**Hand-over after the visit: tabletop robot arm for rented training cells**

The customer rents guarded training cells to technical schools, a term at a time. Pupils write the programs, so the arm is regularly driven into its limits. Between hires a technician has one bench, hand tools and no measuring machine.

They need a six-axis tabletop robot arm with an air gripper, 1,000 a year.

**What it must do**
- Reach 504 mm from the shoulder axis to the wrist centre, and carry 2 kg, hand included.
- Pick blocks 5 to 15 mm thick.
- Turn at the waist at least 210° each way from the front, at 200°/s or more.
- Return to a taught point within ±0.05 mm.
- Run into the end of any axis at full speed and load, and go on working without repair.
- Hold the arm up when power is cut.
- Remember its joint positions through six months unplugged in store, and have its joint zeros reset at the depot.

**What it must fit**
- Bench: four M8 bolts on a 135 mm square, and two 6 mm dowels, one 73 mm ahead and 52 mm right of centre, the other diagonally opposite.
- Room for the standing part: 200 mm wide, 300 mm deep, loose cables and hoses aside.
- Mass: 22 kg at most with the hand, since it is swapped on site.
- Tools: flange to ISO 9409-1-31.5-4-M5.
- The firm's controller cabinets stay. They drive six 200 V servo axes with 24 V brakes, through a 34-way rectangular connector and a 25-way D-sub.
- Air: 6 bar, 4 mm tube.
- Indoors, IP30, with nothing loose along the arm for pupils to catch, apart from the hand's own lead.

We build light automation machinery. Our moulds open straight, without slides, and final assembly is by hand.

The designer's answer:

## What 2 kg at full stretch asks of each joint

The hand, about 0.7 kg, has its centre some 60 mm beyond the flange, and the part sits in the fingers at 137 mm, so the 2 kg have their centre at 110 mm. At full stretch that is 0.685 m from the shoulder axis and asks 2 × 9.81 × 0.685 = 13 N m. The links add about 21 N m, from estimated masses: (4.2 × 0.115 + 2.5 × 0.24 + 1.9 × 0.37 + 0.7 × 0.52) × 9.81. Joints are J1 (waist) to J6 (tool).

| Joint | Needed, N m | Motor × belt × reducer, without losses, N m | Reducer rating, N m | Joint speed |
|---|---|---|---|---|
| J1 | 17, to bring about 1.7 kg m² to speed in 0.4 s | 0.32 × 1.6 × 100 = 51 | 40 | 225°/s |
| J2 | 34 | 0.32 × 2 × 101 = 65 | 40 | 150°/s |
| J3 | 14 | 0.32 × 1.2 × 101 = 39 | 24 | 275°/s |
| J4 | 3.6, wrist bent square | 0.095 × 1.75 × 50 = 8.3 | 5.4 | 412°/s |
| J5 | 3.6 | 0.095 × 0.8 × 100 = 7.6 | 5 | 450°/s |
| J6 | 1, load 50 mm off axis | 0.095 × 50 = 4.8 | 3.5 | 720°/s |

J2 is the tight one. Its output screws are also the hardest worked. At 82 N m peak, eight M4 on a 46 mm circle carry 82 / 0.023 / 8 = 446 N each by friction, which needs 3 kN of clamp at a coefficient of 0.15; an M4 of class 8.8 gives about 4 kN. The same peak bends the neck below it, 74 by 70 mm with 4.5 mm walls, at under 5 MPa. The ball bearing opposite the reducer is rated 3.4 kN, and all that hangs from J2 weighs about 110 N.

## Gears that do not add play

±0.05 mm at 575 mm is 18 seconds of arc. A planetary box with 3 minutes of play would let the flange move 0.5 mm, so all six joints get sealed strain wave reducers with their own crossed roller bearings.

## Where the motors go

| Choice | Taken | Set aside, and why |
|---|---|---|
| J2, J3 motors | Across the upper arm, with belts | In line with the joint: 101 mm of motor plus 50 mm of reducer nearly fills the 158 mm arm before cheeks and bearing, and blocks the cable's way |
| J1 motor | Head down in a tail behind the waist | Under the reducer: its input end is 58 mm above the bench, the motor is 74 mm long, and it would block the centre |
| Roll axis J4 | 50 mm above the elbow axis | Through the elbow axis: pulley and reducer are 60 mm long and would start outside the 46.5 mm barrel, so the output moves from 85 to over 106 mm |
| Cables | Inside, through the joints | Outside: pupils catch them |

Links of 230 and 270 mm with the 50 mm offset reach 230 + √(270² + 50²) = 504.6 mm. Belts lie on one side of the arm and cables on the other.

The upper arm is a casting plus a separate cheek. An elbow barrel with its reducer output and journal is 93 mm long and cannot enter a one-piece fork 84 mm wide.

## Stops for axes that turn more than once

A fixed stop allows less than one turn. At J1 a block cast in the shoulder's skirt pushes a loose ring, which itself turns 90° each way. The block is 40° wide and the ring's tab 16°, so travel is (360 − 56) / 2 + 90 = 242° each way. The tab then squeezes a urethane block against the base. I estimate 18 J at full speed and load, taken over 12 mm with 3.4 kN at most; this needs a test. Hence the ring is 12 mm wear plate.

J4 has a smaller ring, 3 mm thick, pushed by a hardened pin. J5 has a pin in a groove. J2 and J3 land on pairs of urethane bumpers; at J2 the peak torque puts 82 / 0.062 = 1.3 kN on a pair. A full-speed hit adds about 6 J there (1.7 kg m² at 150°/s), plus the share of rotor and reducer input; its force, and that at J3, must still be worked out.

## One trunk of wires and air

The trunk is 13 mm thick at the waist and 11 mm in the forearm. It runs through PTFE-coated liners of 19 and 15.5 mm bore that turn with the arm and keep it off the fast hollow shafts. It has 650 mm to twist in at J1 and 420 mm at J4. A stock J4 reducer has a 14 mm bore, too small for liner and trunk, so that unit is made to order with 18 mm.

Four air lines end at the forearm box. The gripper uses two; two are spare.

## Pieces at 1,000 a year

This volume fills permanent moulds for the castings and simple moulds for the covers. Flat parts stay on the laser.

| Pieces | Material | Process | What it asks of the shape |
|---|---|---|---|
| Base, shoulder, upper arm, cheek, elbow, forearm, wrist | A356 | gravity die cast, milled, painted | mostly 1.1 to 1.5° draft, walls mostly 4 to 6 mm, 2 mm stock on milled faces; sand cores in shoulder, elbow, forearm and wrist |
| Side covers, hood, tail cap, input guards | ABS | injection moulded | walls 2.5 mm (guards 1.5 mm), all drawn one way |
| Motor plates, closing plates, ties, lead bracket | DC01 | laser cut, zinc plated; tie post bent | flat outlines, slots for belt tension |
| Stop rings | 450 HB wear plate | laser cut | flat |
| Waist hub, liners, nose ring | 6061-T6 | turned | round steps |
| Port block, gripper adapter, J4 motor bracket | 6061-T6 | milled; bracket from sawn angle | straight tool access |
| Input shafts, trunnions, tool flange | C45 | turned, drilled; keyways milled | seats of the input shafts in one chucking |
| Fingers | acetal | milled | one side profile |
| Battery board | FR4 | etched, assembled | |

Motors, reducers, belts, pulleys, bearings, gripper, valve, sockets and fittings are bought.

## Assembly and depot work

1. Fit buffers, J1 reducer, stop ring, motor and belt to the base, then hub and shoulder.
2. Fit the J2 reducer and upper arm, hang the elbow, close with the cheek, then add the J2 and J3 motors.
3. Add forearm, wrist and J5 drive. Draw the trunk up from the base.
4. Fit the J6 drive, covers and hand.

Each motor but that of J6, which has no belt, slides 1.5 mm either way to tension its belt. Reamed 4 mm holes in neighbouring links take one pin, or two pins and a gauge, to set the zeros of J1 to J5; J6 is set by the pin hole in its flange. The depot gets two 4 mm pins, 30 mm long, and one set of three steel gauges. At J1 and J4 one hole lies beyond the other along the axis, so a bar with fixed pins would swing along with the joint. These two gauges therefore have a slot that slides over both pins, and a lip on a milled face that keeps them square:
- J1: a bar 12 mm square and 62 mm long, with a slot 4 mm wide and 56 mm long. Its lip is 40 mm wide and reaches 4 mm in under the hem of the shoulder's skirt.
- J4: the same bar, 38 mm long, with a slot of 32 mm. Its lip is 20 mm wide and 0.6 mm thick, reaches 2 mm into the 1 mm gap between elbow and forearm, and lies on the end of the elbow. A longer bar would meet the hood or the forearm's side.
- J6, with the hand off: a 20 mm plug and a 5 mm pin for the flange, and a lip that lies on the 3 mm of the wrist's milled side that show between fork and nose ring.

## Check against the brief

| Target | Verdict |
|---|---|
| Reach 504 mm | Met: 504.6 mm |
| 2 kg, hand included | Met by calculation for holding still: J2 needs 34 of 40 N m, J5 3.6 of 5 N m. A start to 150°/s in 0.4 s at full stretch adds 1.7 × 2.62 / 0.4 = 11 N m, so J2 needs 45 of its peak of 82 N m. The hand takes about 0.7 kg |
| Blocks 5 to 15 mm | Met: pads close from 18 to 4 mm |
| Waist 210°, 200°/s | Met: 240°, and 225°/s at 6,000 rpm |
| ±0.05 mm | To be tested |
| Full-speed run into any end | J1 to J3 to be tested. **Missed** at J4 and J5, which have no buffer: the casting behind the pin or ring may dent, so inspect and re-zero. Both stops need a urethane buffer, sized for the energy of load and rotor and then tested at full speed. At J5 the load alone brings 2 J (2 kg at 0.18 m and 450°/s), too much for urethane in the present grooves, 2.5 and 3 mm deep, so the castings need room for larger stops, which may cost some travel. J6 has no hard stop, only the controller's limit |
| Arm held without power | Met while the belts are whole: the J2 brake holds 0.32 × 2 × 101 = 65 N m against 34; those of J3, J4 and J5 hold 39, 8.8 and 8 N m against 14, 3.6 and 3.6. J1 has none and carries no weight on a level bench. J6 has none, so an off-centre part may turn: measure whether friction holds its 1 N m; if not, J6 needs a brake and a longer wrist. **Missed** once a belt of J2 to J5 breaks: see the last section |
| Six months in store | Met by calculation, with a fresh cell: 2 Ah / 0.3 mA = 278 days |
| Zeros reset at the depot | Met once the depot has its two 4 mm pins and three gauges, which aren't in the model yet |
| 200 × 300 mm | Met: 162 × 263 mm |
| 22 kg | Not shown yet: about 20 kg by estimate with hand and valve, before the second belts and the J4 and J5 buffers. Add these up, then weigh the first arm |
| Bench, flange, connectors, air | Met in size: M8 on a 135 mm square, 6 mm dowels at 73 and 52 mm, four M5 on 31.5 mm, 34 and 25 ways, 4 mm fittings for 10 bar. The cabinets' pin order and encoder protocol must be had from the buyer |
| IP30 | To be tested |
| Nothing loose along the arm | Met: the trunk runs inside, and along the arm only the hand's lead hangs free. Two short valve hoses hang behind the base |
| 1,000 a year | Processes suit it; not costed |

Open before release:
- The trunk is a wear part of unproven life, in one piece from base to forearm and threaded by hand. A twist test over the full travel of J1 and J4 must set when the depot renews it.
- With the hand folded right back and J6 far round, the hand's hoses bend too tightly. Pupils can steer there in any cell, so every hand needs coiled tubes; the model has plain ones.
- The controller must bar two corners where links would meet, and the buyer has yet to say whether it can: J2 under -110° while J3 is under 80° and the elbow is over the tail, and J3 over 148° while J4 is beyond 90° either way.

## One broken belt still drops the arm

The brakes sit behind belts, so a broken J2 belt drops the arm, a broken J3 belt the forearm and a broken J5 belt the hand; a broken J4 belt lets a bent wrist roll. All four joints need a second belt of the same size beside the first, checked between hires. This takes deeper belt covers, more room in the elbow and longer shafts, on the motors too, whose bearings must be checked for the pull further out.

The model that follows has neither these belts nor the buffers at J4 and J5. No arm goes to a school before it has both.

design.py (build123d, millimetres) builds the pieces and their assembly, and ends with product, the parts list, where each made piece names the folder of its shop programs. Its other words: bodies: what moves as one, the first standing still; joins: how the copies of a body hold; joints: a tree, each at 0 in the pose drawn; stops: copies that meet at the end of a range; couples: gears, screws, belts and cables; followers: pushed along until they touch; order: each copy with the way it comes from, and how far; show: about six seconds of the product at work; stands: false if it is held, hung or bolted down; mounted: what a wall, door or bench holds; pushed: stays until it is moved on; yearly: how many are made in a year; spec: the ratings, loads, sizes and flows of such a product; drives: what moves each axis; tools: tool points with their payload; harnesses: wires and cables with their ends, holds and runs, cut to length; tolerances: datums, sizes and fits that matter, by piece. Part 1 of 5:

FILE: design.py
"""Six-axis tabletop arm, 504 mm reach, 2 kg payload, with an air gripper."""
import math
from collections import namedtuple
from functools import cache

from build123d import *

# In every link above the base, z runs along the pitch axes: belts lie on -z, the harness on +z.

# ---------------------------------------------------------------- axes
SHOULDER_HEIGHT, ARM_LENGTH, ELBOW_OFFSET, FOREARM_LENGTH, WRIST_LENGTH = 295, 230, 50, 270, 70
POSE = {"J1": 0, "J2": -19, "J3": 137, "J4": 0, "J5": 62, "J6": 0}
RANGE = {"J1": (-240, 240), "J2": (-120, 120), "J3": (0, 160), "J4": (-200, 200), "J5": (-120, 120), "J6": (-360, 360)}
STOP_PLAY = 1  # a stop groove is this much wider than the pin or tab that runs in it
OVERRUN = 0.7  # degrees past their ranges at which J2 and J3 meet their bumpers
# Each axis is zeroed by a reamed hole in both its links. One pin goes through them at J2 and J5 (at 0) and at J3 (at 90); a gauge
# with two pins bridges them at J1 and J4, and squares the pin hole of the flange to the wrist's milled side at J6
ZERO_PIN, ZERO_DEPTH, GAUGE_PITCH = 4, 5.5, {"J1": 50, "J4": 26}

# ---------------------------------------------------------------- shop sizes
DRAFT, DEEP_DRAFT = 1.5, 1.1  # castings, degrees
STOCK, WALL, LEAD_IN, PILOT = 2, 4.5, 0.5, 2  # machining stock, cast wall, chamfer and depth of a pilot
RIM_BREAK = 0.3  # the programs break the rims of the castings' milled faces by this much
GATE_STUB = 3.5  # what is left of gates and risers on a face that is milled
FIT, PRESS = 0.03, 0.05  # a spigot is FIT under its bore, a pressed piece PRESS over it
RING_FIT, HUB_FIT = 0.02, 0.12  # grip on a pressed outer ring; play of the waist hub in its milled seat
SUPPORT_FLOAT = 0.2  # a support bearing finds the axis of its reducer within this play, and is then bonded or screwed fast
PIN_FIT = 0.02  # the hole that keeps an m6 pin is reamed this much under size; the cheek, which comes off, this much over
PITCH = {2.5: 0.45, 3: 0.5, 4: 0.7, 5: 0.8, 6: 1, 8: 1, 10: 0.75}  # M8 and M10 are the fine threads of unions and sockets
CLEAR = {2.5: 2.9, 3: 3.4, 4: 4.5, 5: 5.5, 8: 9}
DRILL_POINT, MOUTH = 140, 0.3  # degrees; chamfer of a reamed hole
COVER_WALL, COVER_DRAFT, WELL_D, WELL_BOSS_D, WELL_FLOOR_R, COVER_HOLE = 2.5, 4, 7.8, 11.8, 0.4, 3.8
GATE_ROOM, GATE_ROOM_DEPTH = 14, 0.6  # relief in a rim, under the trimmed gate of its cover
PLUG_HOLE = 42  # service openings
DOWEL, EARTH_THREAD, LUG_T = (4, 12), 8.5, 0.8  # diameter and length; depth of an M4 earth point; its lug or washer

# ---------------------------------------------------------------- bought units
Reducer = namedtuple("Reducer", "name ratio od flange pcd screws body depth face tail bore shaft out_d out_pcd out_n out_m in_d in_pcd grams")
SIZE_20 = Reducer("sealed strain wave reducer with crossed roller bearing, hollow size 20, 100 to 1, 40 N m", 100, 95, 8, 84, 12, 74, 25.5, 19, 31.5, 21, 26, 62, 46, 8, 4, 34, 27.5, (938, 276, 120))
SIZE_17 = Reducer("sealed strain wave reducer with crossed roller bearing, hollow size 17, 100 to 1, 24 N m", 100, 84, 7, 74, 12, 64, 28.5, 20, 35.5, 19, 24, 54, 40, 12, 3, 32, 25.5, (680, 200, 120))
# Size 14 is a wide-bore build, made to order: the stock unit's 14 mm would not pass the harness
SIZE_14 = Reducer("sealed strain wave reducer with crossed roller bearing, hollow size 14, made to order with an 18 mm bore, 50 to 1, 5.4 N m", 50, 74, 7, 64, 8, 54, 26, 19, 32.5, 18, 22, 45, 34, 8, 3, 30, 24, (483, 142, 74))
OUTPUT_PROUD, OUTPUT_THREAD = 3, 7.5  # the output stands proud of its housing as a pilot
MINI_OD, MINI_FLANGE, MINI_PCD, MINI_BODY, MINI_LENGTH, MINI_OUT_D = 54, 4, 47, 38, 22, 30  # size 11 units of the wrist
PITCH_OUT_M, PITCH_OUT_PCD, TOOL_OUT_M, TOOL_OUT_PCD = 4, 17, 3, 14  # six screws in each output
PITCH_RATIO, TOOL_RATIO = 100, 50

Frame = namedtuple("Frame", "side corner flange pcd screw pilot shaft reach belt_at plate")  # plate: the gauge of the sheet that carries it
FRAME_40, FRAME_28 = Frame(40, 53.5, 5.5, 46, 4, 30, 8, 25, 12, 4), Frame(28, 37.6, 4, 33, 2.5, 20, 5, 13, 9, 2.5)
Motor = namedtuple("Motor", "name frame stator brake encoder grams plug")  # lengths; grams of stator, rotor, encoder and brake
WAIST_MOTOR = Motor("AC servo motor 200 V, 100 W, 0.32 N m, 6000 rpm, with absolute encoder", FRAME_40, 52, 0, 22, (350, 85, 35), "JST PA 4")
ARM_MOTOR = Motor("AC servo motor 200 V, 100 W, 0.32 N m, 6000 rpm, with absolute encoder and 24 V brake 0.32 N m", FRAME_40, 52, 27, 22, (350, 85, 35, 160), "JST PA 6")
ROLL_MOTOR = PITCH_MOTOR = Motor("AC servo motor 200 V, 30 W, 0.095 N m, 6000 rpm, with absolute encoder and 24 V brake 0.1 N m", FRAME_28, 38, 24, 16, (115, 25, 15, 75), "DF11 2x3")
TOOL_MOTOR = Motor("AC servo motor 200 V, 30 W, 0.095 N m, 6000 rpm, with absolute encoder, earth screw and tie lug", FRAME_28, 38, 0, 16, (115, 25, 15), "DF11 2x2")
TERMINAL_H, TERMINAL_X, POWER_Y, SIGNAL_Y = 8, -3, -5, 7.5  # sockets on the back of each motor
MOTOR_EARTH, TIE_LUG, TIE_LUG_TILT = (FRAME_28.side / 2, -6, -33), (16, 2.4, -47.3), 38  # on the side of the J6 motor
ENCODER_PLUG = "JST GH 6"
PLUG_ROOM = {"JST PA 6": (14.2, 5.4), "JST PA 4": (10.2, 5.4), "DF11 2x3": (8.2, 5.2), "DF11 2x2": (6.2, 5.2), ENCODER_PLUG: (9, 4.4)}
SHAFT_FLAT = 0.5  # on the 5 mm shafts
KEY_W, KEY_L, KEY_SUNK, KEY_ROOM, KEY_AT = 3, 16, 1.8, 1.4, 4  # DIN 6885 A on the 8 and 10 mm shafts; depth in shaft and hub; its middle from the belt

Tooth = namedtuple("Tooth", "name pitch width land back depth root tip rim")
HTD3, GT2 = Tooth("HTD 3M, 3 mm pitch", 3, 9, 0.38, 0.8, 1.15, 1.9, 1, 1), Tooth("GT2, 2 mm pitch", 2, 6, 0.25, 0.38, 0.7, 1.25, 0.6, 0.5)
Belt = namedtuple("Belt", "tooth teeth driven driver")
BELT = {"J1": Belt(HTD3, 115, 48, 30), "J2": Belt(HTD3, 90, 40, 20), "J3": Belt(HTD3, 75, 24, 20), "J4": Belt(GT2, 81, 56, 32), "J5": Belt(GT2, 116, 20, 25)}
PULLEY_HUB, HUB_WALL, TAKE_UP = 7, 6, 3  # length and wall of a hub; travel of a motor in its slots
ARM_BEARING, WRIST_BEARING, BEARING_FLOAT = (40, 52, 7), (25, 37, 7), 0.3  # bore, outside, width; room behind a ring that finds its own place
BUFFER_L, BUFFER_W, BUFFER_H, BUFFER_SCREW, BUFFER_GRIP = 30, 13, 12, 11, 9  # urethane blocks of J1; their screw from the middle, and its sleeve
BUMPER_D, BUMPER_H, BUMPER_FLOOR = 20, 6, 1.5  # urethane pads of J2 and J3


def ring(pcd, count, start=None, centre=(0, 0)):
    """Evenly spaced places on a circle; without a start angle they straddle the first axis."""
    angles = [math.radians((180 / count if start is None else start) + 360 * k / count) for k in range(count)]
    return [(centre[0] + pcd / 2 * math.cos(a), centre[1] + pcd / 2 * math.sin(a)) for a in angles]


def polar(radius, angle, centre=(0, 0)):
    return ring(2 * radius, 1, angle, centre)[0]


def both(*spots):
    """Each place and its mirror image."""
    return [(u, way * v) for u, v in spots for way in (1, -1)]


def moved(spots, du, dv=0):
    return [(u + du, v + dv) for u, v in spots]


def oblong(u0, v0, u1, v1, r):
    """The corner circles of a rounded rectangle."""
    return [(u0 + r, v0 + r, r), (u1 - r, v0 + r, r), (u1 - r, v1 - r, r), (u0 + r, v1 - r, r)]


def keystone(wide, high, lean, r=2):
    """The corner circles of a connector's shell, whose short sides lean in toward the bottom."""
    u, v = wide / 2 - r, high / 2 - r
    low = u - 2 * v * math.tan(math.radians(lean))
    return [(-low, -v, r), (low, -v, r), (u, v, r), (-u, v, r)]


def pitch_radius(tooth, teeth):
    return teeth * tooth.pitch / (2 * math.pi)


def span(belt):
    """Distance between the pulleys of a taut belt."""
    free = (belt.teeth - (belt.driven + belt.driver) / 2) * belt.tooth.pitch
    return (free + math.sqrt(free ** 2 - 8 * pitch_radius(belt.tooth, belt.driven - belt.driver) ** 2)) / 4


def motor_holes(frame, centre=(0, 0), start=45):
    return ring(frame.pcd, 2, start, centre)


# ---------------------------------------------------------------- machined features
# They are listed by the side that the tool comes from. Places are (x, y) on Z sides, (y, z) on X sides and (x, z) on Y sides.
CENTRE = [(0, 0)]
Facing = namedtuple("Facing", "what level stock", defaults=(GATE_STUB,))
Round = namedtuple("Round", "what d top floor spots island", defaults=(CENTRE, 0))
Seat = namedtuple("Seat", "what d top floor spots", defaults=(CENTRE,))  # bored H7 (over 100 across, finish-milled), with a lead-in
Pocket = namedtuple("Pocket", "what box r top floor")
Groove = namedtuple("Groove", "what centre radius width start end top floor")
Drilled = namedtuple("Drilled", "what d top depth spots flat", defaults=(CENTRE, False))
Reamed = namedtuple("Reamed", "what d top depth spots")
Tapped = namedtuple("Tapped", "what d top depth spots")
# lean: how far each circle moves along x toward the top; boss: the diameter round a screw's recess, inside; blend: its radius into the wall
Cover = namedtuple("Cover", "circles height edge fullness screws lean boss blend", defaults=(WELL_BOSS_D, COVER_WALL / 2))
Stop = namedtuple("Stop", "centre angle face lever spread")  # a pair of bumpers: the way they face, and their tops from the axis along and across it


def gate_room(rim, spots):
    return Round("room for the cover's gate", GATE_ROOM, rim, rim - math.copysign(GATE_ROOM_DEPTH, rim), spots)


# ---------------------------------------------------------------- base (x forward, z up)
FOOT, FOOT_H, FOOT_R, FOOT_PITCH = 160, 12, 12, 135
BASE_W, BASE_R, BASE_H, BASE_WALL, BASE_CEILING = 154, 54, 85, 5, 78
BENCH_BOLTS, BENCH_DOWELS, SPOT_FACE = both((FOOT_PITCH / 2, FOOT_PITCH / 2), (-FOOT_PITCH / 2, FOOT_PITCH / 2)), [(73, -52), (-73, 52)], 18  # M8 on ISO 7089 washers; 6 mm pins
SPOT_DISH_D, SPOT_DISH = 19.5, 1  # a cast dish, whose 45 degree flank breaks a spot face's edge where the wall bars a chamfer mill
WAIST_ZERO_Z = 70
DECK_D, DECK_Z, WAIST_SEAT, WAIST_BOSS_D, WAIST_BOSS_Z = 140, 86, 90, 90.5, 70
TAIL_FRONT, TAIL_END, TAIL_W, TAIL_H, TAIL_FLOOR, TAIL_NOTCH, TAIL_WALL = -82, -146, 94, 116, 60, 71, 6  # motor housing behind the waist
BASE_RIB_W, BASE_RIB_X = 15, -60  # a rib inside the rear wall, through which the reducer's boss feeds the bridge as the casting freezes
BAY_END, BAY_W, BAY_H = -166, 92, 73  # connector bay behind the motor
WAIST_MOTOR_X, WAIST_MOTOR_Z = -span(BELT["J1"]), 52
WAIST_EARS, BATTERY_LUGS, BATTERY_Y = both((15, 26), (-15, 26)), [(12, 1.5), (-12, 1.5)], 29.5
BASE_POST, BASE_POST_Z, BASE_TIE_ANGLE, EARTH_SPOT = (-82, 0), 24, -45, (-83, 31)
OUTER_EARTH, OUTER_EARTH_Y = (-153, 38), -43.5  # takes the cell's own earth cable
BOTTOM_Z, BOTTOM_T, BOTTOM_SCREWS = 4.5, 2, both((52.5, 52.5), (-52.5, 52.5), (-152, 38))
PANEL_W, PANEL_H, PANEL_SCREWS = 87, 71, [(y, z) for y in (-39, 39) for z in (22, 62)]
# Flange, shroud and back: width, height, depth; opening: the panel's cut-out; lean: the angle of the short sides; posts: their pitch.
Socket = namedtuple("Socket", "z flange shroud back opening lean posts pin contacts")
POWER_SOCKET = Socket(34, (58, 21, 1.5), (39, 18, 12), (38, 17, 12), (38.6, 17.6), 0, 50, 1.6,
                      [(1.9 * (k - 8), 3.3 * (row + k % 2 - 1.5)) for k in range(17) for row in (0, 2)])  # M series, 34 ways
SIGNAL_SOCKET = Socket(57, (53.04, 12.55, 0.8), (40, 9.2, 6), (41.3, 10.7, 5), (42.5, 11.4), 10, 47.04, 1,
                       [(2.77 * (k - (count - 1) / 2), v) for count, v in ((13, 1.42), (12, -1.42)) for k in range(count)])  # D-sub 25, shell B of IEC 60807-3
UNION_SPOTS = [(y, 12) for y in (-27, -9, 9, 27)]
CAP_SCREWS = both((-91, 37), (-138, 37))
BOARD_L, BOARD_W, BOARD_T, BOARD_Y, BOARD_HOLES, STANDOFF = 80, 36, 1.6, 49.5, both((35.5, 12), (-35.5, 12)), 30
BOARD_CORNER, BOARD_HOLE, BOARD_PLUGS = 4.5, 3.2, {"J1": (10, -11), "J2": (10, 11), "J3": (-21, 11), "J4": (-13, -11), "J5": (-24, -11)}
VALVE_X, VALVE_Y, VALVE_Z, VALVE_SIZE = -104, -43.5, 83, (20, 60, 18)
VALVE_HOLES, VALVE_LEAD = [(-5, -16), (5, 4)], (-4, 18)
# A dog cast in the skirt drags a loose ring, whose tab squeezes a buffer against a lug of the base: so J1 turns more than once round and still stops.
# At full speed, reach and load a buffer takes 18 J, the rotor's share included, over 12 mm and with 3.4 kN at most
STOP_RING_D, STOP_RING_OD, STOP_RING_T, STOP_RING_Z, STOP_RING_TURN = SIZE_20.od + 0.6, 107.6, 12, DECK_Z + 0.6, 90  # it runs greased on the reducer's flange
STOP_TAB_R, STOP_TAB_ANGLE, DOG_R, DOG_ANGLE = 74.8, 16, 70, 40
BUFFER_R = STOP_RING_OD / 2 + 0.5  # to its inner side
BUFFER_ANGLE = 180 - STOP_RING_TURN - STOP_TAB_ANGLE / 2 - math.degrees(math.atan(BUFFER_L / 2 / BUFFER_R))
BUFFER_LUG = [(51.5, -26, 2), (58, -30.5, 2), (64.5, -BUFFER_L / 2 - 2, 2), (56.5, -BUFFER_L / 2 - 2, 2)]  # x runs through the middle of the buffer
WAIST_BUFFERS = both(polar(BUFFER_SCREW, BUFFER_ANGLE - 90, polar(BUFFER_R + BUFFER_W / 2, BUFFER_ANGLE)))
WAIST_FACE = WAIST_SEAT + SIZE_20.face
HUB_D, HUB_TOP, HUB_SCREWS, HUB_DOWEL, POST_SPOT = 136, 116, ring(118, 6), (-59, 0), (0, -36)
WAIST_LINER, ROLL_LINER, LINER_COLLAR = (20.8, 19, 81), (17.5, 15.5, 72), (2.5, 2)  # outside, bore, length; collar's width and height
LINER_NECK = 6  # beyond the seat, for the second bush
RELIEF = 0.2  # a pressed piece is this much thinner ahead of its seat
THIN, PANEL_T, PLATE_T = 1.5, 2.5, 2.5  # sheet gauges
TIE_REACH, TIE_W, POST_H, POST_Y = 36, 10, 98, -15  # cable tie plates
BASE_PLAN = oblong(-BASE_W / 2, -BASE_W / 2, BASE_W / 2, BASE_W / 2, BASE_R)
BASE_SIDE = (WAIST_ZERO_Z + STOCK) * math.tan(math.radians(DRAFT)) - BASE_W / 2  # the wall at the zero hole
TAIL_CAP = Cover(oblong(-145, -44, -84, 44, 9), 15, 7, 1.3, CAP_SCREWS, (0, 0, 0, 0), blend=1)
BASE_CUTS = {
    "-Z": [Facing("foot", 0),
           Pocket("seat of the bottom plate", (-73.5, -73.5, 73.5, 73.5), BASE_R - 3.5, 0, BOTTOM_Z),
           Round("seats of its tail", 13, 0, BOTTOM_Z, BOTTOM_SCREWS[4:]),
           Round("tie post", 16, BASE_POST_Z - STOCK, BASE_POST_Z, [BASE_POST]),
           Pocket("seat of the motor plate", (WAIST_MOTOR_X - 25, -32.5, WAIST_MOTOR_X + 25, 32.5), 8.5, WAIST_MOTOR_Z - STOCK, WAIST_MOTOR_Z),
           Pocket("earth point", (EARTH_SPOT[0] - 9, EARTH_SPOT[1] - 7.5, EARTH_SPOT[0] + 23, EARTH_SPOT[1] + 7.5), 6.5, WAIST_MOTOR_Z - STOCK, WAIST_MOTOR_Z),
           Drilled("bench bolts", CLEAR[8], 0, FOOT_H + 2, BENCH_BOLTS),
           Reamed("bench dowels", 6, 0, 8, BENCH_DOWELS),
           Tapped("bottom plate", 3, BOTTOM_Z, 7.5, BOTTOM_SCREWS),
           Tapped("tie plate", 4, BASE_POST_Z, 8, [BASE_POST]),
           Tapped("motor plate and earth", 4, WAIST_MOTOR_Z, 10, moved(WAIST_EARS, WAIST_MOTOR_X) + [EARTH_SPOT])],
    "+Z": [Facing("rim of the tail", TAIL_H), gate_room(TAIL_H, [(TAIL_FRONT + 2, 0)]),
           Round("reducer face", 100, WAIST_SEAT + STOCK, WAIST_SEAT),
           Round("track of the stop ring", STOP_RING_OD + 1, WAIST_SEAT, STOP_RING_Z, island=WAIST_BOSS_D),
           Seat("reducer bore", SIZE_20.body, WAIST_SEAT, WAIST_BOSS_Z - 1),
           Drilled("ways for the key to the shoulder screws", 10, DECK_Z, 10, HUB_SCREWS),
           Drilled("spot faces of the bench bolts", SPOT_FACE, FOOT_H + 3, 4 + SPOT_DISH, BENCH_BOLTS, True),
           Tapped("reducer", 3, WAIST_SEAT, 9, ring(SIZE_20.pcd, SIZE_20.screws)),
           Tapped("board standoffs", 3, STOP_RING_Z, 10, moved(BOARD_HOLES, 0, BOARD_Y)),
           Tapped("battery holder", 3, TAIL_FLOOR, 11, moved(BATTERY_LUGS, WAIST_MOTOR_X, BATTERY_Y)),
           Tapped("cap", 3, TAIL_H, 7, CAP_SCREWS),
           Tapped("buffers", 3, DECK_Z, 10, WAIST_BUFFERS)],
    "-X": [Facing("seat of the connector plate", BAY_END), Tapped("connector plate", 3, BAY_END, 7, PANEL_SCREWS)],
    "-Y": [Pocket("seat of the valve", (VALVE_X - 13, VALVE_Z - 34, VALVE_X + 13, TAIL_H + 8), 6.5, -TAIL_W / 2, VALVE_Y),
           Drilled("way for the valve's lead", 10, VALVE_Y, 7, moved([VALVE_LEAD], VALVE_X, VALVE_Z)),
           Drilled("outer earth point", 12, OUTER_EARTH_Y - 3, 3, [OUTER_EARTH], True),
           Reamed("J1 zero", ZERO_PIN, BASE_SIDE, ZERO_DEPTH, [(0, WAIST_ZERO_Z)]),
           Tapped("outer earth", 4, OUTER_EARTH_Y, 13, [OUTER_EARTH]),
           Tapped("valve", 3, VALVE_Y, 8, moved(VALVE_HOLES, VALVE_X, VALVE_Z))]}

# ---------------------------------------------------------------- shoulder (x forward, y up from the bench)
SKIRT = [(81, 87), (81, 130), (63, 157), (0, 161.5)]  # radius and height
SKIRT_ROOM = [(76, 87), (76, 106), (66, 112), (66, 114), (51, 114), (51, 127), (72, 127), (72, 134), (60, 152), (0, 154.5)]
NECK_DEPTH, NECK_W, NECK_R = 74, 70, 12
ANVIL_X, ANVIL_Y = 28, 215  # the neck's walls are thicker where the bumpers of J2 strike them
SHOULDER_R, BARREL_FACE, BARREL_ROOM = 54, 40.5, (-13, 34.5)
CHEEK_IN, CHEEK_RIM = 42, 56
OUTPUT_Z = -CHEEK_IN - PILOT  # output faces of J2 and J3
TRUNNION_BORE, SHOULDER_ZERO_R, ELBOW_ZERO_R = 34, 49, 35
NECK_OPENING, NECK_EARTH, NECK_EARTH_Z = (0, 208), (13, 208), 22.5


def barrel_cuts(unit, centre, radius, zero):
    """Both ends of a joint's barrel: the reducer on the belt side, the trunnion and zero hole on the other."""
    seat = OUTPUT_Z + unit.face
    return {"-Z": [Round("end of the barrel", 2 * radius + 2, -BARREL_FACE - STOCK, -BARREL_FACE, [centre]),
                   Round("room for the reducer's flange", unit.od + 1, -BARREL_FACE, seat, [centre]),
                   Seat("reducer bore", unit.body, seat, BARREL_ROOM[0] + 1, [centre]),
                   Tapped("reducer", 3, seat, 8.8 if unit.flange > 7 else 5.8, ring(unit.pcd, unit.screws, centre=centre))],
            "+Z": [Round("end of the barrel", 2 * radius + 2, BARREL_FACE + STOCK, BARREL_FACE, [centre]),
                   Seat("trunnion bore", ARM_BEARING[0], BARREL_FACE, BARREL_ROOM[1] - 1, [centre]),
                   Reamed("zero", ZERO_PIN, BARREL_FACE, 7, [polar(zero, 0, centre)])]}


SHOULDER_CUTS = {
    "-Y": [Facing("hem of the skirt", SKIRT[0][1]), Round("seat of the waist hub", HUB_D, HUB_TOP - 7, HUB_TOP),
           Reamed("hub dowel", DOWEL[0] + PIN_FIT, HUB_TOP, 7, [HUB_DOWEL]), Tapped("waist hub", 5, HUB_TOP, 13, HUB_SCREWS)],
    **barrel_cuts(SIZE_20, (0, SHOULDER_HEIGHT), SHOULDER_R, SHOULDER_ZERO_R)}
SHOULDER_CUTS["+Z"] += [Reamed("J1 zero", ZERO_PIN, SKIRT[0][0], ZERO_DEPTH, [(0, WAIST_ZERO_Z + GAUGE_PITCH["J1"])])]
SHOULDER_CUTS["-Z"] += [Round("way to the cable tie and the earth screw", PLUG_HOLE, -NECK_W / 2, WALL + 1 - NECK_W / 2, [NECK_OPENING]),
                        Drilled("earth point", 12, NECK_EARTH_Z - STOCK - 1, STOCK + 1, [NECK_EARTH], True),
                        Tapped("earth", 4, NECK_EARTH_Z, EARTH_THREAD, [NECK_EARTH])]

# ---------------------------------------------------------------- upper arm (origin on J2, y backward)
J3_SPOT = (ARM_LENGTH, 0)
CHEEK = [(0, 0, 62), (160, -143, -110), (*J3_SPOT, 43)]  # a negative radius is a hollow
CHEEK_FLOOR, CHEEK_PAD, BEARING_BOSS = 47, 50, 52.5
ARM_HOLLOW = (102, -75.5)  # centre of the hollow in the front wall, in which the covers of the folded forearm turn
ARM_BOX = [(68.5, -20, 8), (75, -33.5, 8), (*ARM_HOLLOW, -40), (133, -25.5, 10), (171.5, -21.5, 8), (171.5, 20, 8), (140, 38, 10), (84, 42, 10), (68.5, 20, 8)]
ARM_ROOM = [(71, -18, 4), (80.5, -29, 4), (*ARM_HOLLOW, -46.5), (133, -24.5, 4), (169, -18, 4), (169, 18, 4), (139, 37.5, 4), (86, 41, 4), (71, 18, 4)]
ARM_BOLTS, ARM_DOWELS = [(85, 44), (139, 37), (80, -33), (121, -28)], [(112, 41), (150, -27)]
ARM_MOTORS = [span(BELT["J2"]), ARM_LENGTH - span(BELT["J3"])]
ARM_EARS, ARM_TIES, ARM_EARTH = [(29, 18), (-29, -18)], [(46, 0), (186, 0)], (123, 31)
ELBOW_BACK, ELBOW_CHIN = -3, 24  # the elbow's two stop faces, from J3
STOPS = {"J2 forward": Stop((0, 0), 90 + RANGE["J2"][1] + OVERRUN, -NECK_DEPTH / 2, 62, 11), "J2 back": Stop((0, 0), 270 + RANGE["J2"][0] - OVERRUN, -NECK_DEPTH / 2, -62, 11),
         "J3 stretched": Stop(J3_SPOT, 57, ELBOW_BACK, 73, 11), "J3 folded": Stop(J3_SPOT, -81, ELBOW_CHIN, -67, 28)}
ARM_COVER = Cover(CHEEK, 23, 26, 0.8, [polar(55, 135), polar(55, 225), (50, 51), (50, -45), (190, 39.5), (200, -31.5), (ARM_LENGTH + 36, 0)], (0, 0, 0))
ARM_GATE = [(0, CHEEK[0][2] + 4)]
UPPER_ARM_CUTS = {
    "-Z": [Facing("cover rim", -CHEEK_RIM), gate_room(-CHEEK_RIM, ARM_GATE),
           Round("screw face at J2", 60, -CHEEK_PAD - STOCK, -CHEEK_PAD),
           Round("screw face at J3", 54, -CHEEK_PAD - STOCK, -CHEEK_PAD, [J3_SPOT]),
           Pocket("seats of the motor plates", (50, -25, 190, 25), 6.5, -CHEEK_PAD - STOCK, -CHEEK_PAD),
           Round("ways for the input shafts", 29, -CHEEK_PAD, -CHEEK_IN + 1, CENTRE + [J3_SPOT]),
           Groove("stub of the gate", (0, 0), CHEEK[0][2] + 7, 14, 72, 108, -CHEEK_RIM, 0.5 - CHEEK_IN),
           Drilled("J2 output screws", CLEAR[4], -CHEEK_PAD, 9, ring(SIZE_20.out_pcd, SIZE_20.out_n)),
           Drilled("J3 output screws", CLEAR[3], -CHEEK_PAD, 9, ring(SIZE_17.out_pcd, SIZE_17.out_n, centre=J3_SPOT)),
           Tapped("motor plates", 4, -CHEEK_PAD, 9.5, [spot for x in ARM_MOTORS for spot in moved(ARM_EARS, x)]),
           Tapped("cover", 3, -CHEEK_RIM, 7, ARM_COVER.screws)],
    "+Z": [Facing("joint face", CHEEK_IN),
           Seat("J2 pilot", SIZE_20.out_d, -CHEEK_IN, OUTPUT_Z),
           Seat("J3 pilot", SIZE_17.out_d, -CHEEK_IN, OUTPUT_Z, [J3_SPOT]),
           Reamed("dowels", DOWEL[0] - PIN_FIT, CHEEK_IN, 8, ARM_DOWELS),
           Tapped("cheek", 5, CHEEK_IN, 12, ARM_BOLTS)]}


def stop_frame(stop):
    """On the joint's axis, with x the way that the bumpers face."""
    return Pos(*stop.centre) * Rot(0, 0, stop.angle)


def stop_cuts(stop):
    """The flat under a pair of bumpers. Where they stand wide apart, the round nose dips between them."""
    seat, half, (near, far) = stop.face - BUMPER_H, stop.spread + BUMPER_D / 2 + 2, (stop.lever - 24, stop.lever + 24)
    between = [Pocket("room for the nose", (near, -14, far, 14), 6.5, seat, seat - 1.5)] if stop.spread > BUMPER_D else []
    return {"+X": [Pocket("seat of the bumpers", (near, -half, far, half), 6.5, stop.face + 1, seat), *between, Tapped("bumpers", 3, seat, 8, both((stop.lever, stop.spread)))]}


BEARING_FLOOR = CHEEK_IN + ARM_BEARING[2] + BEARING_FLOAT
ARM_CHEEK_CUTS = {
    "+Z": [Facing("cover rim", CHEEK_RIM), gate_room(CHEEK_RIM, ARM_GATE),
           Drilled("bolt seats", 10, CHEEK_RIM, CHEEK_RIM - CHEEK_FLOOR - 1, ARM_BOLTS, True),
           Tapped("tie plates and earth", 4, CHEEK_RIM, EARTH_THREAD, ARM_TIES + [ARM_EARTH]),
           Tapped("cover", 3, CHEEK_RIM, 7, ARM_COVER.screws)],
    "-Z": [Facing("joint face", CHEEK_IN),
           Round("ways for the harness", 46, CHEEK_IN, BEARING_BOSS + 1, CENTRE + [J3_SPOT]),
           Seat("bearing seats", ARM_BEARING[1] + SUPPORT_FLOAT, CHEEK_IN, BEARING_FLOOR, CENTRE + [J3_SPOT]),
           Drilled("bolts", CLEAR[5], CHEEK_IN, 8, ARM_BOLTS),
           Reamed("J2 and J3 zero", ZERO_PIN, CHEEK_IN, 12, [(0, -SHOULDER_ZERO_R), (ARM_LENGTH, -ELBOW_ZERO_R)]),
           Reamed("dowels", DOWEL[0] + PIN_FIT, CHEEK_IN, 7, ARM_DOWELS)]}

# ---------------------------------------------------------------- elbow (origin on J3, x along the forearm, y up)
ELBOW_R, ELBOW_SIDE, NOSE_R, NOSE_X, NOSE_NECK = 46.5, 39, 41, (57, 82), 34
BACK_ANGLE, CHIN_ANGLE = STOPS["J3 stretched"].angle + RANGE["J3"][0] - OVERRUN, STOPS["J3 folded"].angle + RANGE["J3"][1] + OVERRUN
CHIN = ELBOW_CHIN - 0.4  # on the parting: the draft takes this back where the bumpers land


def behind(angle, face, along, r):
    """A corner circle that touches a stop face from within."""
    return (*polar(along, angle + 90, polar(face + r, angle)), r)


ELBOW_BODY = [(0, 0, ELBOW_R), behind(CHIN_ANGLE, CHIN, -50.5, -6), behind(CHIN_ANGLE, CHIN, -77.5, 3), (81, 53, 3), (-70, 53.5, 3),
              behind(BACK_ANGLE, ELBOW_BACK, 84, 5), behind(BACK_ANGLE, ELBOW_BACK, 57, -10)]
ROLL_SEAT, DECK_Y = 66, 57
ROLL_FACE = ROLL_SEAT + SIZE_14.face
ROLL_AXIS = (ELBOW_OFFSET, 0)
ROLL_MOTOR_X, ROLL_MOTOR_ANGLE, BELT_ROOM_X, BELT_ROOM_Z = 20, -52, 14, -33  # the belt drops in behind its pulleys
ROLL_MOTOR_SPOT = polar(span(BELT["J4"]), ROLL_MOTOR_ANGLE, ROLL_AXIS)
BRACKET_LEG, BRACKET_T, BRACKET_Z, BRACKET_FOOT, BRACKET_SCREWS = 30, 3, (-44, -14), (47, -35), [(36.5, -39.5), (43, -39.5)]
ELBOW_TIE, TIE_STANDOFF, ELBOW_EARTH = (-61, 28), 12, (-59, 8)
ELBOW_POCKET = [(-46, 46, 6), (0, 0, -ELBOW_R - 1), (48, 29, 6), (48, 44, 6), (22, 78, 6), (-46, 80, 6)]  # cores out the belt side, between barrel, deck and nose
DECK = [(-50, DECK_Y - 2.5, 4), (77, DECK_Y - 3.5, 3), (77, DECK_Y, 3), (-97, DECK_Y + 0.5, 2.5)]  # its underside rises at the back, clear of the cheeks
# A pin in the forearm drags a loose ring, whose outer tab runs in a groove of the nose: so J4 turns more than once round and still stops
ROLL_RING_D, ROLL_RING_OD, ROLL_RING_T, ROLL_RING_X, ROLL_RING_TURN = 67, 76.3, 3, 79.5, 31
ROLL_PIN_R, ROLL_DOG_R, ROLL_DOG_W, ROLL_TAB_R, ROLL_TAB_D = 30.5, 28, 6, 39, 5
ROLL_DOG_ROOT = 1  # radius with which the dog runs into the ring
ROLL_GROOVE = ROLL_RING_TURN - math.degrees(STOP_PLAY / 2 / ROLL_TAB_R)
ROLL_ZERO_X = 62
HOOD = Cover([(-64, -34, 18), (40, -41, 14), (40, 41, 14), (-64, 34, 18), (-22, 0, 62)], 35, 11, 1.3, [(-69, -28), (-50, 45), (30, 48)], (12, 0, 0, 12, 12),
             boss=WELL_D + 2 * COVER_WALL)
HOOD_GATE = [(HOOD.circles[-1][0] - HOOD.circles[-1][2] - 3, 0)]
ELBOW_CUTS = {
    **barrel_cuts(SIZE_17, (0, 0), ELBOW_R, ELBOW_ZERO_R),
    "+Y": [Pocket("deck", (-95, -62, 44.5, 62), 8.5, DECK_Y + 4, DECK_Y),
           *[Pocket("deck beside the nose", box, 6.5, DECK_Y + 4, DECK_Y) for box in ((30, -62, 56.5, -33.5), (30, 33.5, 56.5, 62))],
           gate_room(DECK_Y, HOOD_GATE),
           Tapped("hood and motor bracket", 3, DECK_Y, 7.5, HOOD.screws + BRACKET_SCREWS),
           Tapped("tie plate and earth", 4, DECK_Y, EARTH_THREAD, [ELBOW_TIE, ELBOW_EARTH])],
    "+X": [Facing("end of the nose", NOSE_X[1]),
           Round("room for the reducer's flange", SIZE_14.od + 1, NOSE_X[1], ROLL_SEAT, [ROLL_AXIS]),
           Round("track of the stop ring", ROLL_RING_OD + 0.4, NOSE_X[1], ROLL_RING_X, [ROLL_AXIS]),
           Groove("J4 stop groove", ROLL_AXIS, ROLL_TAB_R, ROLL_TAB_D + STOP_PLAY, 180 - ROLL_GROOVE, 180 + ROLL_GROOVE, NOSE_X[1], ROLL_RING_X),
           Pocket("feather edges where it opens under the chin", (2, -19, 17, 19), 2.6, NOSE_X[1], ROLL_RING_X),
           Seat("reducer bore", SIZE_14.body, ROLL_SEAT, ROLL_SEAT - 13, [ROLL_AXIS]),
           Tapped("reducer", 3, ROLL_SEAT, 6, ring(SIZE_14.pcd, SIZE_14.screws, centre=ROLL_AXIS))]}
ELBOW_CUTS["+Z"] += [Reamed("J4 zero", ZERO_PIN, NOSE_R, ZERO_DEPTH, [(ROLL_ZERO_X, ELBOW_OFFSET)])]

# ---------------------------------------------------------------- forearm (origin on J4 above J3)
J5_SPOT = (FOREARM_LENGTH, 0)
FOREARM = [(142, 0, 39), (*J5_SPOT, 35)]
ROOT = [(40, ROLL_FACE - PILOT), (40, 96), (37, 112), (36, 140)]  # radius and place
ROOT_FLOOR, FORK_IN, FORK_OUT, THROAT_X = 91, 30, 42, 214
FOREARM_ROOM, FOREARM_WINDOW = 36, (116, -24, 204, 24)
FORK_RIB = (198, 22.5)  # the free corner of a rib in the throat, through which one arm of the fork feeds the other as the casting freezes
PITCH_MOTOR_X, PITCH_EARS = FOREARM_LENGTH - span(BELT["J5"]), [(21, 12), (-21, -12)]
FOREARM_TIE, FOREARM_TIE_ANGLE, FOREARM_STANDOFF, FOREARM_EARTHS = (127, -18), -8, 50, both((220, 16))
CLIP_SPOT, CLIP_BORE, CLIP_T = (211, -8), 4, 1
TRUNNION_PILOT, TRUNNION_FLANGE, TRUNNION_PCD, PITCH_STOP_R = 28, (42, 2.5), 35, 23.5
PORT_X, PORT_Y, PORT_W = (116, 160), (41, 75), 52  # connector box on the forearm
PORT_SCREWS, PORT_ROOM = both((120.5, 21.5), (155.5, 21.5)), (123, -17, 139, 17)
AIR_X, AIR_Y, AIR_PORTS, HAND_SOCKETS = 147, 50, (15, 5, -5, -15), both((65, 11.5))
LEAD_CLIP_SPOT, LEAD_CLIP_Y, LEAD_CLIP_ANGLE, SPACER_D, SPACER_H = (212, 36), 35, 45, 9, 2  # the hand lead is clipped to the fork
FOREARM_COVER = Cover([(u, v, r - 1.2) for u, v, r in FOREARM], 17, 20, 0.9, both((137, 30.5), (228, 28)), (30, 0))
FOREARM_GATE = [(FOREARM[0][0] - FOREARM[0][2] - 3, 0)]
FOREARM_CUTS = {
    "-Z": [Facing("belt side", -FORK_OUT), gate_room(-FORK_OUT, FOREARM_GATE),
           Seat("reducer bore", MINI_BODY, -FORK_OUT, -FORK_IN + 1, [J5_SPOT]),
           Tapped("reducer", 3, -FORK_OUT, 7, ring(MINI_PCD, 6, centre=J5_SPOT)),
           Tapped("cover and motor plate", 3, -FORK_OUT, 7, FOREARM_COVER.screws + moved(PITCH_EARS, PITCH_MOTOR_X)),
           Tapped("standoff", 4, -FORK_OUT, 7.5, [FOREARM_TIE])],
    "+Z": [Facing("harness side", FORK_OUT), gate_room(FORK_OUT, FOREARM_GATE),
           Seat("trunnion bore", TRUNNION_PILOT, FORK_OUT, FORK_IN - 1, [J5_SPOT]),
           Reamed("stop pin", 4 - PIN_FIT, FORK_OUT, 13, [polar(PITCH_STOP_R, 0, J5_SPOT)]),
           Reamed("J5 zero", ZERO_PIN, FORK_OUT, 13, [polar(PITCH_STOP_R, 180, J5_SPOT)]),
           Reamed("J4 zero", ZERO_PIN, ROOT[0][0], ZERO_DEPTH, [(ROLL_ZERO_X + GAUGE_PITCH["J4"], 0)]),
           Tapped("earth points", 4, FORK_OUT, EARTH_THREAD, FOREARM_EARTHS),
           Tapped("cover, cable clip and trunnion", 3, FORK_OUT, 7, FOREARM_COVER.screws + [CLIP_SPOT] + ring(TRUNNION_PCD, 4, centre=J5_SPOT))],
    "-X": [Facing("root", ROOT[0][1]),
           Seat("J4 pilot", SIZE_14.out_d, ROOT[0][1], ROLL_FACE),
           Round("room for the hollow shaft", SIZE_14.shaft + 3, ROLL_FACE, ROLL_FACE + 1.5),
           Reamed("liner", ROLL_LINER[0], ROLL_FACE + 1.5, 8, CENTRE),
           Reamed("J4 stop pin", DOWEL[0] - PIN_FIT, ROOT[0][1], 7, [(ROLL_PIN_R, 0)]),
           Drilled("output screws", CLEAR[3], ROLL_FACE, 9, ring(SIZE_14.out_pcd, SIZE_14.out_n))],
    "+X": [Drilled("way for the key, and screw face", PLUG_HOLE, THROAT_X, THROAT_X - ROOT_FLOOR, flat=True)],
    "+Y": [Facing("seat of the port block", PORT_Y[0]),
           Pocket("way for tubes and wires", (122, -20.5, 153, 20.5), 6.5, PORT_Y[0], 22),
           Drilled("spot face of the hand lead's clip", 10, LEAD_CLIP_Y + 2, 2, [LEAD_CLIP_SPOT], True),
           Tapped("port block", 3, PORT_Y[0], 8, PORT_SCREWS),
           Tapped("hand lead's clip", 4, LEAD_CLIP_Y, 7, [LEAD_CLIP_SPOT])]}

# ---------------------------------------------------------------- wrist (origin on J5, x toward the flange)
WRIST_R, WRIST_BACK, WRIST_FRONT, WRIST_SIDE, WRIST_BOSS_R = 30.5, -30, 38, 28.5, 29
TOOL_FACE, WRIST_ROOM_X = 58, -22  # output face of J6; floor of the motor's room
TOOL_SEAT = TOOL_FACE - MINI_LENGTH
PITCH_FACE = MINI_LENGTH - MINI_FLANGE - FORK_OUT
NOSE_RING_H, NOSE_RING_GRIP = 15, 6
NOSE_RING_D = 2 * (FORK_IN - 1)  # it swings into the fork at both ends of J5
FLANGE_D, FLANGE_PCD, FLANGE_RECESS, FLANGE_PIN, FLANGE_WEB = 40, 31.5, 20, 5, 3  # ISO 9409-1-31.5-4-M5
FLANGE_T = WRIST_LENGTH - TOOL_FACE
WRIST_CUTS = {
    "+X": [Facing("front", WRIST_FRONT),
           Round("room for the motor", MINI_BODY + 0.4, WRIST_FRONT, WRIST_ROOM_X),
           Seat("reducer pilot", MINI_OD, WRIST_FRONT, TOOL_SEAT),
           Tapped("reducer", 3, TOOL_SEAT, 7, ring(MINI_PCD, 6, 0))],
    "-Z": [Facing("reducer side", -WRIST_SIDE),
           Round("room for the reducer", MINI_BODY + 2, -WRIST_SIDE, PITCH_FACE - PILOT),
           Seat("J5 pilot", MINI_OUT_D, PITCH_FACE - PILOT, PITCH_FACE),
           Drilled("output screws", CLEAR[PITCH_OUT_M], PITCH_FACE, 8, ring(PITCH_OUT_PCD, 6))],
    "+Z": [Facing("bearing side", WRIST_SIDE),
           Round("way for the wires", 34, WRIST_SIDE, 8),
           Seat("bearing seat", WRIST_BEARING[1] - RING_FIT, WRIST_SIDE, WRIST_SIDE - WRIST_BEARING[2]),
           Groove("J5 stop groove", (0, 0), PITCH_STOP_R, 4 + STOP_PLAY, *RANGE["J5"], WRIST_SIDE, WRIST_SIDE - 3),
           Reamed("J5 zero", ZERO_PIN, WRIST_SIDE, ZERO_DEPTH, [polar(PITCH_STOP_R, 180)]),
           Drilled("screw face", PITCH_OUT_PCD + 8, -11, 8.5, flat=True),
           Reamed("datum of the second side", 6, PITCH_FACE + WALL, 13, CENTRE)]}

# ---------------------------------------------------------------- gripper (origin on the flange, z toward the finger tips, y forward)
ADAPTER_W, ADAPTER_Y, ADAPTER_H, ADAPTER_BACK, ADAPTER_WEB, ADAPTER_SPIGOT = 54, (-25, 17), 44, 84, 9.5, 4
SPIGOT_D = FLANGE_RECESS - 2 * FIT
GRIPPER_W, GRIPPER_T, GRIPPER_END, GUIDE, GRIPPER_SCREWS = 52, 34, 90, (62, 18, 8), [(-18, 77), (18, 77)]
GRIPPER_PORTS, JAW_X, JAW_T, JAW_END, JAW_TRAVEL = [(2, 52), (-8, 62)], 9, 8, 116.5, 7
PAD_D, PAD_T, PAD_STEM, PAD_GRIP, PAD_SPOTS = 13, 1.5, 4, 3, [(0, 130.5), (0, 144.5)]  # rubber pads, buttoned into the fingers
FINGER_FACE = JAW_X + PAD_T
FINGER = [(17, 99), (29, 99), (29, 128), (22, 155), (FINGER_FACE, 155), (FINGER_FACE, 120), (17, 120)]
LEAD_BRACKET_W, LEAD_BRACKET_T, HAND_CLIP_SPOT = 14, 3, (43, 69)  # it carries the clip of the hand lead beside the gripper
FINGER_T, FINGER_SCREWS = 17, [(-3.8, 112.5), (3.8, 112.5)]

PORT_BLOCK_CUTS = {
    "-Y": [Pocket("room for the wires", PORT_ROOM, 6.5, PORT_Y[0], PORT_Y[1] - 4),
           Drilled("screws", CLEAR[3], PORT_Y[0], 24.5, PORT_SCREWS),
           Drilled("air ways", 2.5, PORT_Y[0], AIR_Y - PORT_Y[0] + 2, [(AIR_X, z) for z in AIR_PORTS]),
           Tapped("inner fittings", 5, PORT_Y[0], 5.2, [(AIR_X, z) for z in AIR_PORTS])],
    "+Y": [Drilled("screw heads", 6, PORT_Y[1], 10, PORT_SCREWS, True)],
    "+X": [Drilled("air ways", 2.5, PORT_X[1], PORT_X[1] - AIR_X + 1, [(AIR_Y, z) for z in AIR_PORTS]),
           Drilled("ways for the wires", 8, PORT_X[1], 26, HAND_SOCKETS),
           Tapped("outer fittings", 5, PORT_X[1], 5.2, [(AIR_Y, z) for z in AIR_PORTS]),
           Tapped("hand sockets", 10, PORT_X[1], 10, HAND_SOCKETS)]}
ADAPTER_CUTS = {
    "+Z": [Pocket("seat of the gripper", (-ADAPTER_W / 2 - 12, -GRIPPER_T / 2, ADAPTER_W / 2 + 12, ADAPTER_Y[1] + 12), 8.5, ADAPTER_BACK, ADAPTER_H),
           Drilled("screw heads", 9.5, ADAPTER_H, ADAPTER_H - ADAPTER_WEB, ring(FLANGE_PCD, 4), True),
           Drilled("lightening hole", 18, ADAPTER_H, ADAPTER_H - ADAPTER_WEB)],
    "-Z": [Round("flange face and spigot", 84, -ADAPTER_SPIGOT - 1, 0, island=SPIGOT_D),
           Drilled("flange screws", CLEAR[5], 0, ADAPTER_WEB + 1, ring(FLANGE_PCD, 4)),
           Reamed("pin", FLANGE_PIN - PIN_FIT, 0, 7, [polar(FLANGE_PCD / 2, 0)])],
    "-Y": [Drilled("cross hole", 10, ADAPTER_Y[0], 43, [(0, 24)]), Tapped("gripper", 5, ADAPTER_Y[0], 10, GRIPPER_SCREWS)]}
FINGER_CUTS = {"+X": [Drilled("screw heads", 6, FINGER[1][0], 6, FINGER_SCREWS, True), Drilled("screws", CLEAR[3], FINGER[1][0] - 6, 7, FINGER_SCREWS),
                      Drilled("barbs of the pads", 7, FINGER[1][0], FINGER[1][0] - FINGER_FACE - PAD_GRIP, PAD_SPOTS, True),
                      Drilled("stems of the pads", PAD_STEM, FINGER_FACE + PAD_GRIP, PAD_GRIP + 1, PAD_SPOTS)]}
BRACKET_CUTS = {
    "-X": [Seat("motor pilot", FRAME_28.pilot, ROLL_MOTOR_X, ROLL_MOTOR_X + BRACKET_T + 1, [ROLL_MOTOR_SPOT]),
           Tapped("motor", FRAME_28.screw, ROLL_MOTOR_X, BRACKET_T + 1.8, motor_holes(FRAME_28, ROLL_MOTOR_SPOT, -45))],
    "-Y": [Pocket("room for the belt", (ROLL_MOTOR_X + BRACKET_T, BRACKET_FOOT[1], ROLL_MOTOR_X + BRACKET_LEG + 5, BRACKET_Z[1] + 5), 2.6, DECK_Y, DECK_Y + BRACKET_T + 0.5),
           Pocket("end of the foot", (BRACKET_FOOT[0], BRACKET_Z[0] - 5, BRACKET_FOOT[0] + 8, BRACKET_FOOT[1] + 5), 2.6, DECK_Y, DECK_Y + BRACKET_T + 0.5),
           *[Pocket("slot", (x - 1.7, z - 1.7 - TAKE_UP / 2, x + 1.7, z + 1.7 + TAKE_UP / 2), 1.6, DECK_Y, DECK_Y + BRACKET_T + 0.5) for x, z in BRACKET_SCREWS]]}
HUB_CUTS = {"+Z": [Drilled("output screws", CLEAR[4], HUB_TOP, 10, ring(SIZE_20.out_pcd, SIZE_20.out_n)),
                   Drilled("shoulder screws", CLEAR[5], HUB_TOP, 10, HUB_SCREWS),
                   Reamed("dowel", DOWEL[0] - PIN_FIT, HUB_TOP, 10, [HUB_DOWEL]),
                   Tapped("tie post", 4, HUB_TOP, 10.5, [POST_SPOT])]}
FLANGE_CUTS = {"+Z": [Drilled("output screws", 3.2, FLANGE_WEB, FLANGE_WEB + 1, ring(TOOL_OUT_PCD, 6)),
                      Reamed("pin", FLANGE_PIN, FLANGE_T, 7, [polar(FLANGE_PCD / 2, 0)]),
                      Tapped("tool", 5, FLANGE_T, 8, ring(FLANGE_PCD, 4))]}
NOSE_RING_CUTS = {"+Z": [Drilled("screw heads", 6, NOSE_RING_H, NOSE_RING_H - NOSE_RING_GRIP, ring(MINI_PCD, 6), True),
                         Drilled("screws", CLEAR[3], NOSE_RING_GRIP, NOSE_RING_GRIP + 1, ring(MINI_PCD, 6))]}
WRIST_TRUNNION_CUTS = {"+Z": [Drilled("screws", CLEAR[3], TRUNNION_FLANGE[1], TRUNNION_FLANGE[1] + 1, ring(TRUNNION_PCD, 4))]}
SHAFT_FLANGE, SHAFT_NECK, SHAFT_END = 2.5, 14, 10  # input shafts of J2 and J3
GUARD_D, GUARD_H, GUARD_WALL, GUARD_BRIM, GUARD_SCREWS = 38.5, 13.5, 1.5, 55, ring(47, 3, 30)

GUARD_BLEND, GUARD_DIMPLE = GUARD_WALL / 2, (10, 5, 0.6)  # inside corner of the brim; mouth, floor and depth of the dimple that sinks the gate


def shaft_cuts(unit):
    return {"-Z": [Drilled("screws", CLEAR[3], -unit.tail - SHAFT_FLANGE, SHAFT_FLANGE + 1, ring(unit.in_pcd, 6))]}


# ================================================================ modelling helpers
SIDES = {"+X": (1, 0, 0), "-X": (-1, 0, 0), "+Y": (0, 1, 0), "-Y": (0, -1, 0), "+Z": (0, 0, 1), "-Z": (0, 0, -1)}
PLANES = {"X": Plane.YZ, "Y": Plane.XZ, "Z": Plane.XY}
ALONG_X, ALONG_Y, FLIP = Rot(0, 90, 0), Rot(-90, 0, 0), Rot(180, 0, 0)  # they turn z to +x, +y and -z


def on_side(side, spot, level):
    u, v = spot
    return Vector({"X": (level, u, v), "Y": (u, level, v), "Z": (u, v, level)}[side[1]])


def arcs_round(circles, inset=0):
    """Start, middle and end of each arc of a band laid anticlockwise round circles (x, y, r)."""
    circles = [(x, y, r - inset) for x, y, r in circles]
    normals = [math.atan2(y1 - y0, x1 - x0) - math.acos((r0 - r1) / math.hypot(x1 - x0, y1 - y0))
               for (x0, y0, r0), (x1, y1, r1) in zip(circles, circles[1:] + circles[:1])]
    arcs = []
    for k, (x, y, r) in enumerate(circles):
        sweep = (normals[k] - normals[k - 1]) % math.copysign(2 * math.pi, r)
        arcs.append([polar(r, math.degrees(normals[k - 1] + share * sweep), (x, y)) for share in (0, 0.5, 1)])
    return arcs


def outline(circles, inset=0):
    """A sketch of tangent lines and arcs round the circles."""
    with BuildSketch() as sketch:
        if len(circles) == 1:
            with Locations(circles[0][:2]):
                Circle(circles[0][2] - inset)
        else:
            arcs = arcs_round(circles, inset)
            with BuildLine():
                for arc, following in zip(arcs, arcs[1:] + arcs[:1]):
                    ThreePointArc(*arc)
                    Line(arc[2], following[0])
            make_face()
    return sketch.face()


def slab(circles, z0, z1, draft=DRAFT, edge=0, inset=0):
    """The outline drawn from z0 to z1, narrowing by the draft, with its far edge rounded."""
    with BuildPart() as part:
        extrude(outline(circles, inset), abs(z1 - z0), taper=draft)
        if edge:
            fillet(part.faces().sort_by(Axis.Z)[-1].edges(), edge)
    return Pos(0, 0, z0) * (part.solid() if z1 > z0 else part.solid().mirror(Plane.XY))


def bosses(spots, d, z0, z1, draft=DRAFT):
    """Round bosses that are d across at their free end z1."""
    return [slab([(*spot, d / 2 + abs(z1 - z0) * math.tan(math.radians(draft)))], z0, z1, draft) for spot in spots]


def lugs(circles, spots, d, z0, z1, draft=DRAFT, edge=0):
    """Bosses that run out through the nearest place of an outline."""
    rim, r = outline(circles).outer_wire(), d / 2 + abs(z1 - z0) * math.tan(math.radians(draft))
    ends = [Vector(spot) + 3 * (rim.closest_points(Vector(spot))[0] - Vector(spot)) for spot in spots]
    return [slab([(*spot, r), (end.X, end.Y, r + 1)], z0, z1, draft, edge) for spot, end in zip(spots, ends)]


def parted(circles, half, edge=0):
    """A body that narrows both ways from the parting at z = 0."""
    return slab(circles, 0, half, edge=edge).fuse(slab(circles, 0, -half, edge=edge))


def turned(profile, blends=()):
    """A closed profile of (radius, z) revolved about z; blends: (index of a corner, radius)."""
    with BuildPart() as part:
        with BuildSketch(Plane.XZ) as section:
            with BuildLine():
                Polyline(*profile, close=True)
            make_face()
            for k, r in blends:
                fillet(section.vertices().sort_by_distance((*profile[k], 0))[0], r)
        revolve(axis=Axis.Z)
    return part.solid()


def rod(d, z0, z1, bore=0):
    return turned([(bore / 2, z0), (d / 2, z0), (d / 2, z1), (bore / 2, z1)])


def core_size(cut):
    """Diameter and depth of the drill that goes before a tap or reamer."""
    if isinstance(cut, Tapped):
        return round(cut.d - PITCH[cut.d], 1 if cut.d > 3 else 2), cut.depth + 2 * PITCH[cut.d]
    return round(cut.d - (0.2 if cut.d < 13 else 0.5), 1), cut.depth + 0.8


def hole_profile(cut):
    """Section of a round feature, with its mouth at z = 0."""
    r = cut.d / 2
    if isinstance(cut, Round):
        deep = -abs(cut.top - cut.floor)
        return [(cut.island / 2, 1), (r, 1), (r, deep), (cut.island / 2, deep)]
    if isinstance(cut, Seat):
        deep = -abs(cut.top - cut.floor)
        return [(0, 0), (r + LEAD_IN, 0), (r, -LEAD_IN), (r, deep), (0, deep)]
    point = 1 / math.tan(math.radians(DRILL_POINT / 2))
    if isinstance(cut, Drilled):
        return [(0, 0), (r, 0), (r, -cut.depth), (0, -cut.depth - (0 if cut.flat else r * point))]
    d, deep = core_size(cut)
    mouth = [(r + MOUTH, 0), (r, -MOUTH)] if isinstance(cut, Reamed) else [(r, 0)]
    return [(0, 0), *mouth, (r, -cut.depth), (d / 2, -cut.depth), (d / 2, -deep), (0, -deep - d / 2 * point)]


def groove_plan(cut):
    with BuildSketch() as plan:
        SlotArc(Edge.make_three_point_arc(*[polar(cut.radius, a, cut.centre) for a in (cut.start, (cut.start + cut.end) / 2, cut.end)]), cut.width)
    return plan.face()


def removed_by(side, cut):
    """The solids that one feature takes away."""
    if isinstance(cut, Facing):
        return [Plane(on_side(side, (0, 0), cut.level), z_dir=SIDES[side]) * rod(1000, 0, 20)]
    if isinstance(cut, (Pocket, Groove)):
        plan = outline(oblong(*cut.box, cut.r)) if isinstance(cut, Pocket) else groove_plan(cut)
        return [Solid.extrude(Pos(on_side(side, (0, 0), cut.floor)) * (PLANES[side[1]] * plan), on_side(side, (0, 0), cut.top - cut.floor))]
    tool = turned(hole_profile(cut))
    return [Plane(on_side(side, spot, cut.top), z_dir=SIDES[side]) * tool for spot in cut.spots]


def machine(cuts, frame=Pos()):
    """Takes the listed faces, seats and holes out of the part that is being built."""
    for side, features in cuts.items():
        for cut in features:
            add([frame * solid for solid in removed_by(side, cut)], mode=Mode.SUBTRACT)


# ================================================================ castings
def base_hollow():
    """What is open to the bench: the rooms under deck and tail, and the ways up from them."""
    x, ceiling = WAIST_MOTOR_X, WAIST_MOTOR_Z - STOCK
    rooms = [slab(BASE_PLAN, -STOCK, BASE_CEILING, edge=3, inset=BASE_WALL), slab(oblong(-142, TAIL_WALL - TAIL_W / 2, -50, TAIL_W / 2 - TAIL_WALL, 6), -STOCK, ceiling),
             *[slab(oblong(BAY_END - 20, -TAIL_NOTCH / 2, front, TAIL_NOTCH / 2, 6), -STOCK, top, 2 * DRAFT) for front, top in ((-100, ceiling), (TAIL_END + 5, BAY_H - TAIL_WALL))]]
    windows = oblong(x - 22.5, -21.5, x + 22.5, 21.5, 4), oblong(x - 8, -36, x + 8, 36, 4)  # the motor, and the wires beside it
    return rooms, [slab(window, ceiling - 1, TAIL_FLOOR + 1) for window in windows] + bosses(CENTRE, SIZE_20.body - 2 * STOCK - 1, WAIST_BOSS_Z - 1, WAIST_SEAT + STOCK + 1)
